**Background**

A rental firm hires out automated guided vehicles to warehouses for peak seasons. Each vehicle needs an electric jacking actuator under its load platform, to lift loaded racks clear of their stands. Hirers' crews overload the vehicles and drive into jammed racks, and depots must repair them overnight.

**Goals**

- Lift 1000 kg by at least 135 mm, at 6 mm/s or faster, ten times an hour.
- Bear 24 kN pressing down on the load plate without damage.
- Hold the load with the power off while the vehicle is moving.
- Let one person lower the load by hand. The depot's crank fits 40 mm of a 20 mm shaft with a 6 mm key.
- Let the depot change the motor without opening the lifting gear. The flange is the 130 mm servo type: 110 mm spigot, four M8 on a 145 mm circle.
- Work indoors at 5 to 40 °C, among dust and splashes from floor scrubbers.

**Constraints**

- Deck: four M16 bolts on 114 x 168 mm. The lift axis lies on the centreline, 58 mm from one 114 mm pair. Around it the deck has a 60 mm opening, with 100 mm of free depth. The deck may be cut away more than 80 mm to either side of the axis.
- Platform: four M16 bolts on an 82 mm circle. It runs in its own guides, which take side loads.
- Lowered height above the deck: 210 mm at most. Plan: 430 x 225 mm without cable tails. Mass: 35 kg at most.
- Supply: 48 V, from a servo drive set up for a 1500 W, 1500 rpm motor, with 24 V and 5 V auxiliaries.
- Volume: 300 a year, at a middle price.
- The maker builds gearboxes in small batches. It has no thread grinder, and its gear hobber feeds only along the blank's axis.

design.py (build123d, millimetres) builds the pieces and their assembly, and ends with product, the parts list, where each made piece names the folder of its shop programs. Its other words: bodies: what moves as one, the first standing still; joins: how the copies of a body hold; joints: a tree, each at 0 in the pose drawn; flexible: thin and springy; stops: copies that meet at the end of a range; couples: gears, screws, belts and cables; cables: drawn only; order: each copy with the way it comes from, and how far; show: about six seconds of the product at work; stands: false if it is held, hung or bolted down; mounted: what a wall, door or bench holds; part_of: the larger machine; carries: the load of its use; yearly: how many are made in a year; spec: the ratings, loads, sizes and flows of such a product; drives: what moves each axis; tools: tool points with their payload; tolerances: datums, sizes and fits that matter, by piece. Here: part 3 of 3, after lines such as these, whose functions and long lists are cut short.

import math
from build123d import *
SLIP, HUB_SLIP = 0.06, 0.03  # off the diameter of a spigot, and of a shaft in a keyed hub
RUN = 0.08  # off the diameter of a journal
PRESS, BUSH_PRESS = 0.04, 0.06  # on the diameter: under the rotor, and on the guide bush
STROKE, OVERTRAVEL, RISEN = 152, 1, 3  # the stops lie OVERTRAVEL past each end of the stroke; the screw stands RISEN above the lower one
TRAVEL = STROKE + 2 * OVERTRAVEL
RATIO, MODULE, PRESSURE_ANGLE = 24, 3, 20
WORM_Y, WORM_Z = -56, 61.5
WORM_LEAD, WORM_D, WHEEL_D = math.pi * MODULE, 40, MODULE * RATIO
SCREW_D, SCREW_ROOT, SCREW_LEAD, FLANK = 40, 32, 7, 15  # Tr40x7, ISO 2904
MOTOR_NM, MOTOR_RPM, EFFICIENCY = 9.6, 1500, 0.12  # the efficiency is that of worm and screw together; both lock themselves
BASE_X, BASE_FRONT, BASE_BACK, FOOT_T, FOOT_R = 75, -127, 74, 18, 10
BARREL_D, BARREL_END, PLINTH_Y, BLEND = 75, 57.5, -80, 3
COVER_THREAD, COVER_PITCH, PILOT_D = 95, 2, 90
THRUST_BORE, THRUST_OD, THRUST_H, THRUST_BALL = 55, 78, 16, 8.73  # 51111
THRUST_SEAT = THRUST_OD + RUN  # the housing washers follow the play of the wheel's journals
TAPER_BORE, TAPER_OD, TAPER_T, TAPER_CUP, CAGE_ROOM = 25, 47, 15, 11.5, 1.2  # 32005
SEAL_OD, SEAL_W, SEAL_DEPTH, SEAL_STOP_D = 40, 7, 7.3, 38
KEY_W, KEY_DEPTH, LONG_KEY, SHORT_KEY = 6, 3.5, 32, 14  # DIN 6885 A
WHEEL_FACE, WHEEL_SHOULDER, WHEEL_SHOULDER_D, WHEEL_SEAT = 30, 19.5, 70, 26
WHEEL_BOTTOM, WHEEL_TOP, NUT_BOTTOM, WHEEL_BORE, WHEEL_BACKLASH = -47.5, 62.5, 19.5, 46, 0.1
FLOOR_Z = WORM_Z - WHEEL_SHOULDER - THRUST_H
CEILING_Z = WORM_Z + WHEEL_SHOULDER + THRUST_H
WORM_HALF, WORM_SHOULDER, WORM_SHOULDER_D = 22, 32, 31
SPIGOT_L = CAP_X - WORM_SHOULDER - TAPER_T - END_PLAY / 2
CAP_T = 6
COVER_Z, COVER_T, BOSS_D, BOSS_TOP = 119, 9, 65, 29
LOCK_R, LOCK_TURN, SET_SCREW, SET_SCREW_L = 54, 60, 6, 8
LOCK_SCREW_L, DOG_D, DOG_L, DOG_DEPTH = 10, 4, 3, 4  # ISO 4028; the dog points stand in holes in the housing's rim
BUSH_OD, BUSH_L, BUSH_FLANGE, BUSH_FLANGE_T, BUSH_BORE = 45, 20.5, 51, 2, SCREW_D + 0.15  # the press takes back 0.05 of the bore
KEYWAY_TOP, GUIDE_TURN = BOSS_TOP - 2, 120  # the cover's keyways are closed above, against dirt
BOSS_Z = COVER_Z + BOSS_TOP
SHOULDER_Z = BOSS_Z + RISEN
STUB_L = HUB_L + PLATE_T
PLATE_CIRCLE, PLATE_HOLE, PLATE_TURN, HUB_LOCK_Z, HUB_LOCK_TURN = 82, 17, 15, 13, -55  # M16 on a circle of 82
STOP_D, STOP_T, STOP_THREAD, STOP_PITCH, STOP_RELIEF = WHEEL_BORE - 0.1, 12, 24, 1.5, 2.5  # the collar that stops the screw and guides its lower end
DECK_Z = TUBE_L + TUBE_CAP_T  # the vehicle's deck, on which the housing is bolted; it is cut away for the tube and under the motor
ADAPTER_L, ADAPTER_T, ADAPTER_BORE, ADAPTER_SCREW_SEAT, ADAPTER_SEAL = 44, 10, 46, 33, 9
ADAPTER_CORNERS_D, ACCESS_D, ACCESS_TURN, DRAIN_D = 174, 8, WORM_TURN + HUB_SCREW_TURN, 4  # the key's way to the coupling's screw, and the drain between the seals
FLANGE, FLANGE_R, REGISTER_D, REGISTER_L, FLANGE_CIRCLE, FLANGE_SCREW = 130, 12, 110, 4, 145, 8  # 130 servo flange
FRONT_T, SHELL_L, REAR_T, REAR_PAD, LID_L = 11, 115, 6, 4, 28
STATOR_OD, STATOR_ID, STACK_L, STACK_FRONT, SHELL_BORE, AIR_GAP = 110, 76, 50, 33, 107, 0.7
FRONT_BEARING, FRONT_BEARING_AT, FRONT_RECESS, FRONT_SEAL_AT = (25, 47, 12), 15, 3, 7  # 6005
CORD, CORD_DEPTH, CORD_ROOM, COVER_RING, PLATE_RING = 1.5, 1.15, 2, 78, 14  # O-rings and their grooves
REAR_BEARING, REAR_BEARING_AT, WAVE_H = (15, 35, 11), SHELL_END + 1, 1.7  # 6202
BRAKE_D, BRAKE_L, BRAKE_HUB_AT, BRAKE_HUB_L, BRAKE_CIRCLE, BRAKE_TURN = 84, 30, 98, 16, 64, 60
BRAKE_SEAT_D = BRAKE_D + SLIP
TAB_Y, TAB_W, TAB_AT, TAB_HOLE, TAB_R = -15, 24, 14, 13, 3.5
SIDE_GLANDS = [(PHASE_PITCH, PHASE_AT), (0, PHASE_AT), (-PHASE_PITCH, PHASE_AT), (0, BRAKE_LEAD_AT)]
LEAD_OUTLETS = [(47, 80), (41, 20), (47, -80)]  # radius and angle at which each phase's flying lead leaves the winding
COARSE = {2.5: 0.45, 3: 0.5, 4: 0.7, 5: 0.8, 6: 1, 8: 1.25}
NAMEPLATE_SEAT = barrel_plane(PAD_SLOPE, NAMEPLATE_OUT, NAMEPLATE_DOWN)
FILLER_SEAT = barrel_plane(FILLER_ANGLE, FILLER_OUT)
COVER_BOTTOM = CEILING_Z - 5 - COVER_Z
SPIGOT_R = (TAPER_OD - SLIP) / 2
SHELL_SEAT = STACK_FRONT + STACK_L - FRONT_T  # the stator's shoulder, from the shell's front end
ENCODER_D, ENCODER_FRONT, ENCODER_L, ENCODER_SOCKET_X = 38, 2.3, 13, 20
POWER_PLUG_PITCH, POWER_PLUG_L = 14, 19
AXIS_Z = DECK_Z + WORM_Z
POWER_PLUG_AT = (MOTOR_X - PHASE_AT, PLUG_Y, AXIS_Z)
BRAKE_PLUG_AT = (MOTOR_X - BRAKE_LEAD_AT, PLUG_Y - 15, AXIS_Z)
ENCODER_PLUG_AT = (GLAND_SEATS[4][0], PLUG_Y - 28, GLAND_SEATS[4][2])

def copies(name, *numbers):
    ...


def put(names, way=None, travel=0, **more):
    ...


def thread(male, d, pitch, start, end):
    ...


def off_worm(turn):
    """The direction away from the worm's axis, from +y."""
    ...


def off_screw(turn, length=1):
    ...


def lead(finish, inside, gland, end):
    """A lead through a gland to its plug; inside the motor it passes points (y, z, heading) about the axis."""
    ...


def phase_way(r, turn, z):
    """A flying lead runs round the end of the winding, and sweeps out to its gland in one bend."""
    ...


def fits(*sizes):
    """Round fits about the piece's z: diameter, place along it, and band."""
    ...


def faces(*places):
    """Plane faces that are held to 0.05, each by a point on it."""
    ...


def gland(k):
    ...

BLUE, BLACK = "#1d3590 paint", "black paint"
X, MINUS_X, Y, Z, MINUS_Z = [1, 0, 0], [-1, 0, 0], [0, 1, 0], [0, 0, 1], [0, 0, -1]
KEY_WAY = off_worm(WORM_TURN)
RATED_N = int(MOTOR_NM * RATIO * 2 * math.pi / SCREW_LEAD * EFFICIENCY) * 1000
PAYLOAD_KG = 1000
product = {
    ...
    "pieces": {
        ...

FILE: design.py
        "Gland ring": {"bought": "flat sealing washer for a gland M12, 12 x 16 x 1.2, NBR", "material": "rubber NBR", "finish": "black rubber", "grams": 0.13},
        "Power plug": {"bought": "keyed power plug, 3 contacts, 80 A, for 10 mm2 leads", "material": "PA6", "finish": "#e0a81c plastic", "grams": 22},
        "Brake plug": {"bought": "keyed round plug, 2 contacts, 5 A", "material": "zinc alloy", "finish": "black plastic", "grams": 22},
        "Encoder plug": {"bought": "keyed round plug, 15 contacts, shielded", "material": "zinc alloy", "finish": "black plastic", "grams": 24},
        # Every screw without a spring washer goes in with medium thread lock.
        "Set screw": {"bought": "ISO4026 M6x8", "finish": "blackened steel"},
        "Lock screw": {"bought": "set screw with dog point ISO 4028 M6 x 10, 45H", "material": "alloy steel 42CrMo4", "finish": "blackened steel", "grams": 1.6,
                       "threads": [thread(True, SET_SCREW, COARSE[SET_SCREW], (0, 0, 0), (0, 0, DOG_L - LOCK_SCREW_L))]},
        "Hub screw": {"bought": "ISO4026 M5x8", "finish": "blackened steel"},
        "Access plug": {"bought": "ISO4026 M8x8", "finish": BLUE},
        "Stop pin": {"bought": "slotted spring pin ISO 8752 6 x 40, heavy duty, 26.04 kN", "material": "spring steel", "finish": "blackened steel", "grams": 5.3},
        "Cap bolt": {"bought": "ISO4017 M6x16", "finish": BLUE},
        "Adapter screw": {"bought": "ISO4762 M6x45", "finish": "blackened steel"},
        "Flange screw": {"bought": "ISO4762 M8x20", "finish": "blackened steel"},
        "Flange washer": {"bought": "ISO7089 M8", "finish": "blackened steel"},
        "Tie screw": {"bought": "ISO4762 M6x130", "finish": "zinc steel"},
        "Tie washer": {"bought": "ISO7089 M6", "finish": "zinc steel"},
        "Spring washer": {"bought": "spring lock washer M6, DIN 127 B, 6.1 x 11.8 x 1.6", "material": "zinc steel", "finish": "zinc steel", "grams": 0.86},
        "Tie nut": {"bought": "ISO4032 M6", "finish": "zinc steel"},
        "Brake screw": {"bought": "ISO4762 M4x16"},
        "Encoder screw": {"bought": "ISO4762 M3x6"},
        "Encoder hub screw": {"bought": "ISO4026 M3x4"},
        "Cover washer": {"bought": "ISO7089 M3", "finish": "zinc steel"},
        "Cover screw": {"bought": "ISO4762 M3x10", "finish": "zinc steel"},
        "Gland plate screw": {"bought": "ISO4762 M2.5x8", "finish": "zinc steel"},
    },
    "bodies": {
        "frame": ["Housing-1"],
        "ram": ["Lifting screw-1", "Top plate-1", *copies("Set screw", 1, 2), "Stop collar-1", "Stop pin-1"],
        "wheel": ["Worm wheel-1", *copies("Thrust bearing shaft washer", 1, 2), *copies("Thrust bearing balls", 1, 2)],
        "worm": ["Worm-1", *copies("Worm bearing inner ring", 1, 2), "Shaft key-1", "Shaft sleeve-1", *copies("Hub key", 1, 2, 3), "Coupling worm hub-1", "Coupling spider-1", "Coupling motor hub-1",
                 *copies("Hub screw", 1, 2), "Motor shaft-1", "Rotor-1", "Front bearing inner ring-1", "Rear bearing inner ring-1", "Brake hub-1", "Brake disc-1", "Circlip-1", "Encoder hub-1", "Encoder hub screw-1"],
    },
    "joins": [
        ["Guide bush-1", "Top cover-1", "press"], ["Tube cap-1", "Screw tube-1", "weld"], ["Shaft seal-1", "End cap-1", "press"], ["Shaft seal-2", "Adapter-1", "press"], ["Shaft seal-3", "Front shield-1", "press"],
        *[[pin, "Housing-1", "press"] for pin in copies("Drive pin", 1, 2)],
        *[[cone, "Worm-1", "press"] for cone in copies("Worm bearing inner ring", 1, 2)],
        *[[washer, "Worm wheel-1", "press"] for washer in copies("Thrust bearing shaft washer", 1, 2)],
        ["Stop pin-1", "Lifting screw-1", "press"], ["Stop pin-1", "Stop collar-1", "press"], ["Shaft sleeve-1", "Worm-1", "press"], ["Stator-1", "Motor shell-1", "press"],
        *[[part, "Motor shaft-1", "press"] for part in ("Rotor-1", "Front bearing inner ring-1", "Rear bearing inner ring-1")],
        ["Circlip-1", "Motor shaft-1", "snap"], ["Bore circlip-1", "Front shield-1", "snap"],
    ],
    "joints": [
        {"name": "lift", "type": "slide", "on": "frame", "moves": "ram", "at": [0, 0, DECK_Z + BOSS_Z], "axis": Z, "range": [-RISEN, TRAVEL - RISEN]},
        {"name": "wheel", "type": "hinge", "on": "frame", "moves": "wheel", "at": [0, 0, AXIS_Z], "axis": Z},
        {"name": "worm", "type": "hinge", "on": "frame", "moves": "worm", "at": [0, WORM_Y, AXIS_Z], "axis": X},
    ],
    # The stops only keep the screw in its nut: the drive homes on the vehicle's limit sensor and halts short of them. A jack that has stalled on one is wound off it by the worm's free end.
    "stops": [{"joint": "lift", "at": -RISEN, "between": ["Top plate-1", "Top cover-1"]}, {"joint": "lift", "at": TRAVEL - RISEN, "between": ["Stop collar-1", "Worm wheel-1"]}],
    "couples": [
        {"follows": "wheel", "drive": "lift", "ratio": -360 / SCREW_LEAD, "between": ["Worm wheel-1", "Lifting screw-1"]},
        {"follows": "worm", "drive": "wheel", "ratio": -RATIO, "between": ["Worm-1", "Worm wheel-1"]},
    ],
    "drives": [{"joint": "lift", "by": ["Stator-1", "Rotor-1"], "rated": RATED_N, "peak": 2 * RATED_N, "speed": round(MOTOR_RPM / 60 / RATIO * SCREW_LEAD, 1), "brake": True}],
    # Like any screw jack it takes thrust only: the vehicle's platform runs in linear guides of its own, which bear side loads and moments.
    "tools": [{"on": "Top plate-1", "at": [0, 0, DECK_Z + SHOULDER_Z + STUB_L], "payload_kg": PAYLOAD_KG}],
    # The vehicle holds the servo drive, its fuse, contactor and stop circuit; the stop button cuts the drive and drops the brake.
    # 48 V, 38.5 A (77 A at the motor's peak): the drive's U, V and W, by the power plug, to the stator's three 10 mm2 flying leads.
    # 24 V, 0.75 A: the drive's brake output, by the brake plug and a two-core cable, to the brake's coil.
    # 5 V, 0.2 A: the drive's encoder input, by the encoder plug and a shielded cable of seven pairs, to the encoder's socket.
    "cables": [
        *[lead(colour, phase_way(*LEAD_OUTLETS[k], SIDE_GLANDS[k][0]), k, (*POWER_PLUG_AT[:2], AXIS_Z + (1 - k) * POWER_PLUG_PITCH)) for k, colour in enumerate(("#d8a818 plastic", "#2050c0 plastic", "#208a48 plastic"))],
        lead("black rubber", [(BRAKE_D / 2, 0, 0)], 3, BRAKE_PLUG_AT),
        lead("black rubber", [(ENCODER_SOCKET_X, TAB_Y, 0)], 4, ENCODER_PLUG_AT),
    ],
    "order": [
        put(["Housing-1"]),
        put(["Thrust bearing housing washer-1", "Thrust bearing balls-1"], Z, 100),
        # The thrust bearings come apart: their shaft washers are pressed onto the wheel on the bench, against a tube anvil, so that no force passes the balls.
        {"group": "wheel", "steps": [put(["Worm wheel-1"]), put(["Thrust bearing shaft washer-1"], MINUS_Z, 35), put(["Thrust bearing shaft washer-2"], Z, 50)]},
        put(["@wheel"], Z, 110),
        put(["Worm-1"], X, 140, lead=WORM_LEAD, at=[0, WORM_Y, AXIS_Z]),
        put(["Worm bearing inner ring-1", "Worm bearing outer ring-1"], X, 90),
        put(["Worm bearing inner ring-2", "Worm bearing outer ring-2"], MINUS_X, 50),
        # Cap and adapter are tried on, the worm's end play is clocked, and the shims are ground to suit.
        put(["Shim-1"], X, 65),
        {"group": "end cap", "steps": [put(["End cap-1"]), put(["Shaft seal-1"], X, 12)]},
        put(["@end cap"], X, 75),
        put(copies("Cap bolt", 1, 2, 3), X, 25),
        put(["Hub key-1"], KEY_WAY, 12),

        put(["Shim-2"], MINUS_X, 25),
        {"group": "adapter", "steps": [put(["Adapter-1"]), put(["Shaft seal-2"], MINUS_X, 60)]},
        put(["@adapter"], MINUS_X, 35),
        put(copies("Adapter screw", 1, 2, 3), MINUS_X, 60),
        put(["Thrust bearing balls-2", "Thrust bearing housing washer-2"], Z, 50),
        {"group": "cover", "steps": [
            put(["Top cover-1"]),
            {"group": "guide", "steps": [put(["Guide bush-1"]), *[put([f"Guide key-{k + 1}"], path=[off_screw(GUIDE_TURN + 180 * k, -9), [0, 0, 30]]) for k in (0, 1)]]},
            put(["@guide"], MINUS_Z, 60),
            put(["Lifting screw-1"], Z, 250),  # thread, slots, keys and nut are coated with the box's grease first
        ]},
        put(["@cover"], Z, 230, lead=SCREW_LEAD, at=[0, 0, 0]),  # while the cover runs down its own thread, the screw slides on the keys
        # The cover sets the thrust bearings; the holes for the dog points are then drilled through it into the housing.
        put(copies("Lock screw", 1, 2, 3, 4), Z, 15),
        put(["Top plate-1"], Z, 45),
        *[put([f"Set screw-{k + 1}"], off_screw(PLATE_TURN + HUB_LOCK_TURN + 180 * k), 15) for k in (0, 1)],
        put(["Stop collar-1"], MINUS_Z, 15),
        put(["Stop pin-1"], off_screw(GUIDE_TURN + 90), 45),
        {"group": "tube", "steps": [put(["Screw tube-1"]), put(["Tube cap-1"], MINUS_Z, 10)]},
        put(["@tube"], MINUS_Z, 100),
        put(["Coupling worm hub-1"], MINUS_X, 55),
        put(["Hub screw-1"], off_worm(ACCESS_TURN), 30),
        put(["Access plug-1"], off_worm(ACCESS_TURN), 12),
        put(["Coupling spider-1"], MINUS_X, 35),
        {"group": "motor", "steps": [
            put(["Front shield-1"]),
            put(["Front bearing inner ring-1", "Front bearing outer ring-1"], MINUS_X, 25),
            put(["Bore circlip-1"], MINUS_X, 10),
            {"group": "rotor", "steps": [
                put(["Motor shaft-1"]),
                put(["Rotor-1"], MINUS_X, 135),
                put(["Hub key-3"], KEY_WAY, 12),
                put(["Brake hub-1"], MINUS_X, 65),
                put(["Circlip-1"], MINUS_X, 50),
                put(["Rear bearing inner ring-1", "Rear bearing outer ring-1"], MINUS_X, 35),
            ]},
            put(["@rotor"], MINUS_X, 50),
            put(["Shaft seal-3"], X, 30),
            put(["Hub key-2"], path=[[KEY_W * k for k in KEY_WAY], [20, 0, 0]]),
            put(["Coupling motor hub-1"], X, 25),
            put(["Hub screw-2"], off_worm(ACCESS_TURN), 15),
            put(["Front O-ring-1"], MINUS_X, 25),
            {"group": "shell", "steps": [put(["Motor shell-1"]), put(["Stator-1", "Stator windings-1"], X, 100)]},  # the leads lie in the bore, and are then drawn out through the glands' holes
            put(["@shell"], MINUS_X, 150),
            {"group": "rear", "steps": [
                put(["Rear shield-1"]),
                put(["Rear O-ring-1"], X, 10),
                put(["Wave washer-1"], X, 20),
                put(["Brake body-1", "Brake disc-1"], X, 10),
                put(copies("Brake screw", 1, 2, 3), MINUS_X, 25),
            ]},
            put(["@rear"], MINUS_X, 65),
            put(copies("Tie nut", 1, 2, 3, 4), X, 15),
            put(copies("Tie washer", 1, 2, 3, 4), MINUS_X, 10),
            put(copies("Spring washer", 1, 2, 3, 4), MINUS_X, 10),
            put(copies("Tie screw", 1, 2, 3, 4), MINUS_X, 135),
            put(["Encoder tether-1", "Encoder body-1", "Encoder board-1", "Encoder hub-1"], MINUS_X, 25),
            put(copies("Encoder screw", 1, 2), MINUS_X, 25),
            put(["Encoder hub screw-1"], off_worm(180), 10),
            put(["Cover O-ring-1"], MINUS_X, 30),
            put(["Rear cover-1"], MINUS_X, 30),
            put(copies("Cover washer", 1, 2, 3, 4), MINUS_X, 30),
            put(copies("Cover screw", 1, 2, 3, 4), MINUS_X, 35),
            put(["Plate O-ring-1"], Y, 10),
            put(["Gland plate-1"], Y, 10),
            put(copies("Gland plate screw", 1, 2, 3, 4), Y, 15),
            put(copies("Gland ring", 1, 2, 3, 4, 5), Y, 10),
            *[put(gland(k), Y, 25) for k in (2, 1, 3, 4, 5)],  # they slide over the leads, whose plugs are crimped on last
        ]},
        put(["@motor"], MINUS_X, 30),
        put(copies("Flange washer", 1, 2, 3, 4), MINUS_X, 130),
        put(copies("Flange screw", 1, 2, 3, 4), MINUS_X, 150),
        put(["Power plug-1", "Brake plug-1", "Encoder plug-1"], Y, 20),
        # The box takes 140 g of grade 2 extreme-pressure lithium grease through the filler, and 10 g at each service; it passes the wheel's holes to the nut, and a full stroke carries it to keys and bush.
        put(["Sealing ring-1"], list(FILLER_SEAT.z_dir), 10),
        put(["Filler plug-1"], list(FILLER_SEAT.z_dir), 15),
        put(["Nameplate-1"], list(NAMEPLATE_SEAT.z_dir), 10),
        put(copies("Drive pin", 1, 2), list(NAMEPLATE_SEAT.z_dir), 10),
        put(["Shaft key-1"], KEY_WAY, 12),
        put(["Shaft sleeve-1"], X, 55),
    ],
    "show": [{"move": {"lift": STROKE + OVERTRAVEL - RISEN}, "seconds": 3, "steady": True}, {"move": {"lift": 0}, "seconds": 3, "steady": True}],
    "carries": [{"on": ["Top plate-1"], "newtons": 9.81 * PAYLOAD_KG}],
    "tolerances": {
        "Housing": {"general": "ISO 2768-mK", "datums": [[BASE_X / 2, 0, 0], [0, THRUST_BORE / 2, FLOOR_Z - 6]],
                    "features": [*fits((PILOT_D, CEILING_Z - 3, "H7"), (THRUST_SEAT, FLOOR_Z + 3, "H8"), (THRUST_BORE, FLOOR_Z - 6, "H7")),
                                 *[{"at": [side * (BARREL_END - 10), WORM_Y, WORM_Z], "d": TAPER_OD, "size": "H7", "position": 0.06} for side in (1, -1)],
                                 *faces((0, THRUST_SEAT / 2 - 5, FLOOR_Z), *[(side * BARREL_END, WORM_Y, WORM_Z - BARREL_D / 2 + 5) for side in (1, -1)])]},
        "Top cover": {"general": "ISO 2768-mK", "features": fits((PILOT_D - SLIP, COVER_BOTTOM + 5, "h7"), (THRUST_SEAT, COVER_BOTTOM + 3, "H8"), (THRUST_BORE, 0, "H7"), (BUSH_OD, BOSS_TOP - 10, "H7"))},
        "Guide bush": {"general": "ISO 2768-mK", "features": fits((BUSH_OD + BUSH_PRESS, BUSH_L / 2, "js7"), (BUSH_BORE, BUSH_L / 2, "H8"))},
        "Worm wheel": {"general": "ISO 2768-mK", "features": [*fits((THRUST_BORE - RUN, WHEEL_BOTTOM + 6, "h7"), (THRUST_BORE - RUN, WHEEL_TOP - 6, "h7"), (WHEEL_BORE, 0, "H8")),
                                                              *faces((0, WHEEL_SHOULDER_D / 2 - 3, -WHEEL_SHOULDER))]},
        "Stop collar": {"general": "ISO 2768-mK", "features": fits((STOP_D, 2.5, "h8"))},
        "Worm": {"general": "ISO 2768-mK", "features": faces(*[(0, WORM_SHOULDER_D / 2 - 1.5, side * WORM_SHOULDER) for side in (1, -1)])},
        "End cap": {"general": "ISO 2768-mK", "features": [*fits((2 * SPIGOT_R, -SPIGOT_L / 2, "h7"), (SEAL_OD, CAP_T / 2, "H8")), *faces((0, SPIGOT_R - 2, -SPIGOT_L))]},
        "Adapter": {"general": "ISO 2768-mK", "features": [*fits((2 * SPIGOT_R, SPIGOT_L / 2, "h7"), (SEAL_OD, ADAPTER_SEAL / 2, "H8"), (REGISTER_D, REGISTER_L / 2 - ADAPTER_L, "H7")), *faces((0, SPIGOT_R - 2, SPIGOT_L))]},
        "Front shield": {"general": "ISO 2768-mK", "features": fits((REGISTER_D - SLIP, REGISTER_L / 2, "h7"), (STATOR_OD - SLIP, -FRONT_T - 3, "h7"), (FRONT_BEARING[1], -FRONT_BEARING_AT - 5, "H7"), (SEAL_OD, -FRONT_T, "H8"))},
        "Rear shield": {"general": "ISO 2768-mK", "features": fits((SHELL_BORE - SLIP, 3, "h7"), (BRAKE_SEAT_D, 2, "H8"), (REAR_BEARING[1], -REAR_T, "H7"))},
        "Motor shell": {"general": "ISO 2768-mK", "features": fits((STATOR_OD, -SHELL_SEAT / 2, "H7"), (SHELL_BORE, CORD_ROOM + 2 - SHELL_L, "H7"))},
    },
    "stands": False,
    "mounted": ["Housing-1"],
    "part_of": "automated guided vehicle",
    "spec": {"grams": 30000,
             "volts": 48, "watts": 1500, "rpm": MOTOR_RPM, "mates": [["Top plate-1", f"PCD {PLATE_CIRCLE}"]],
             "loads": [{"on": "Top plate-1", "newtons": RATED_N, "way": MINUS_Z}]},
}
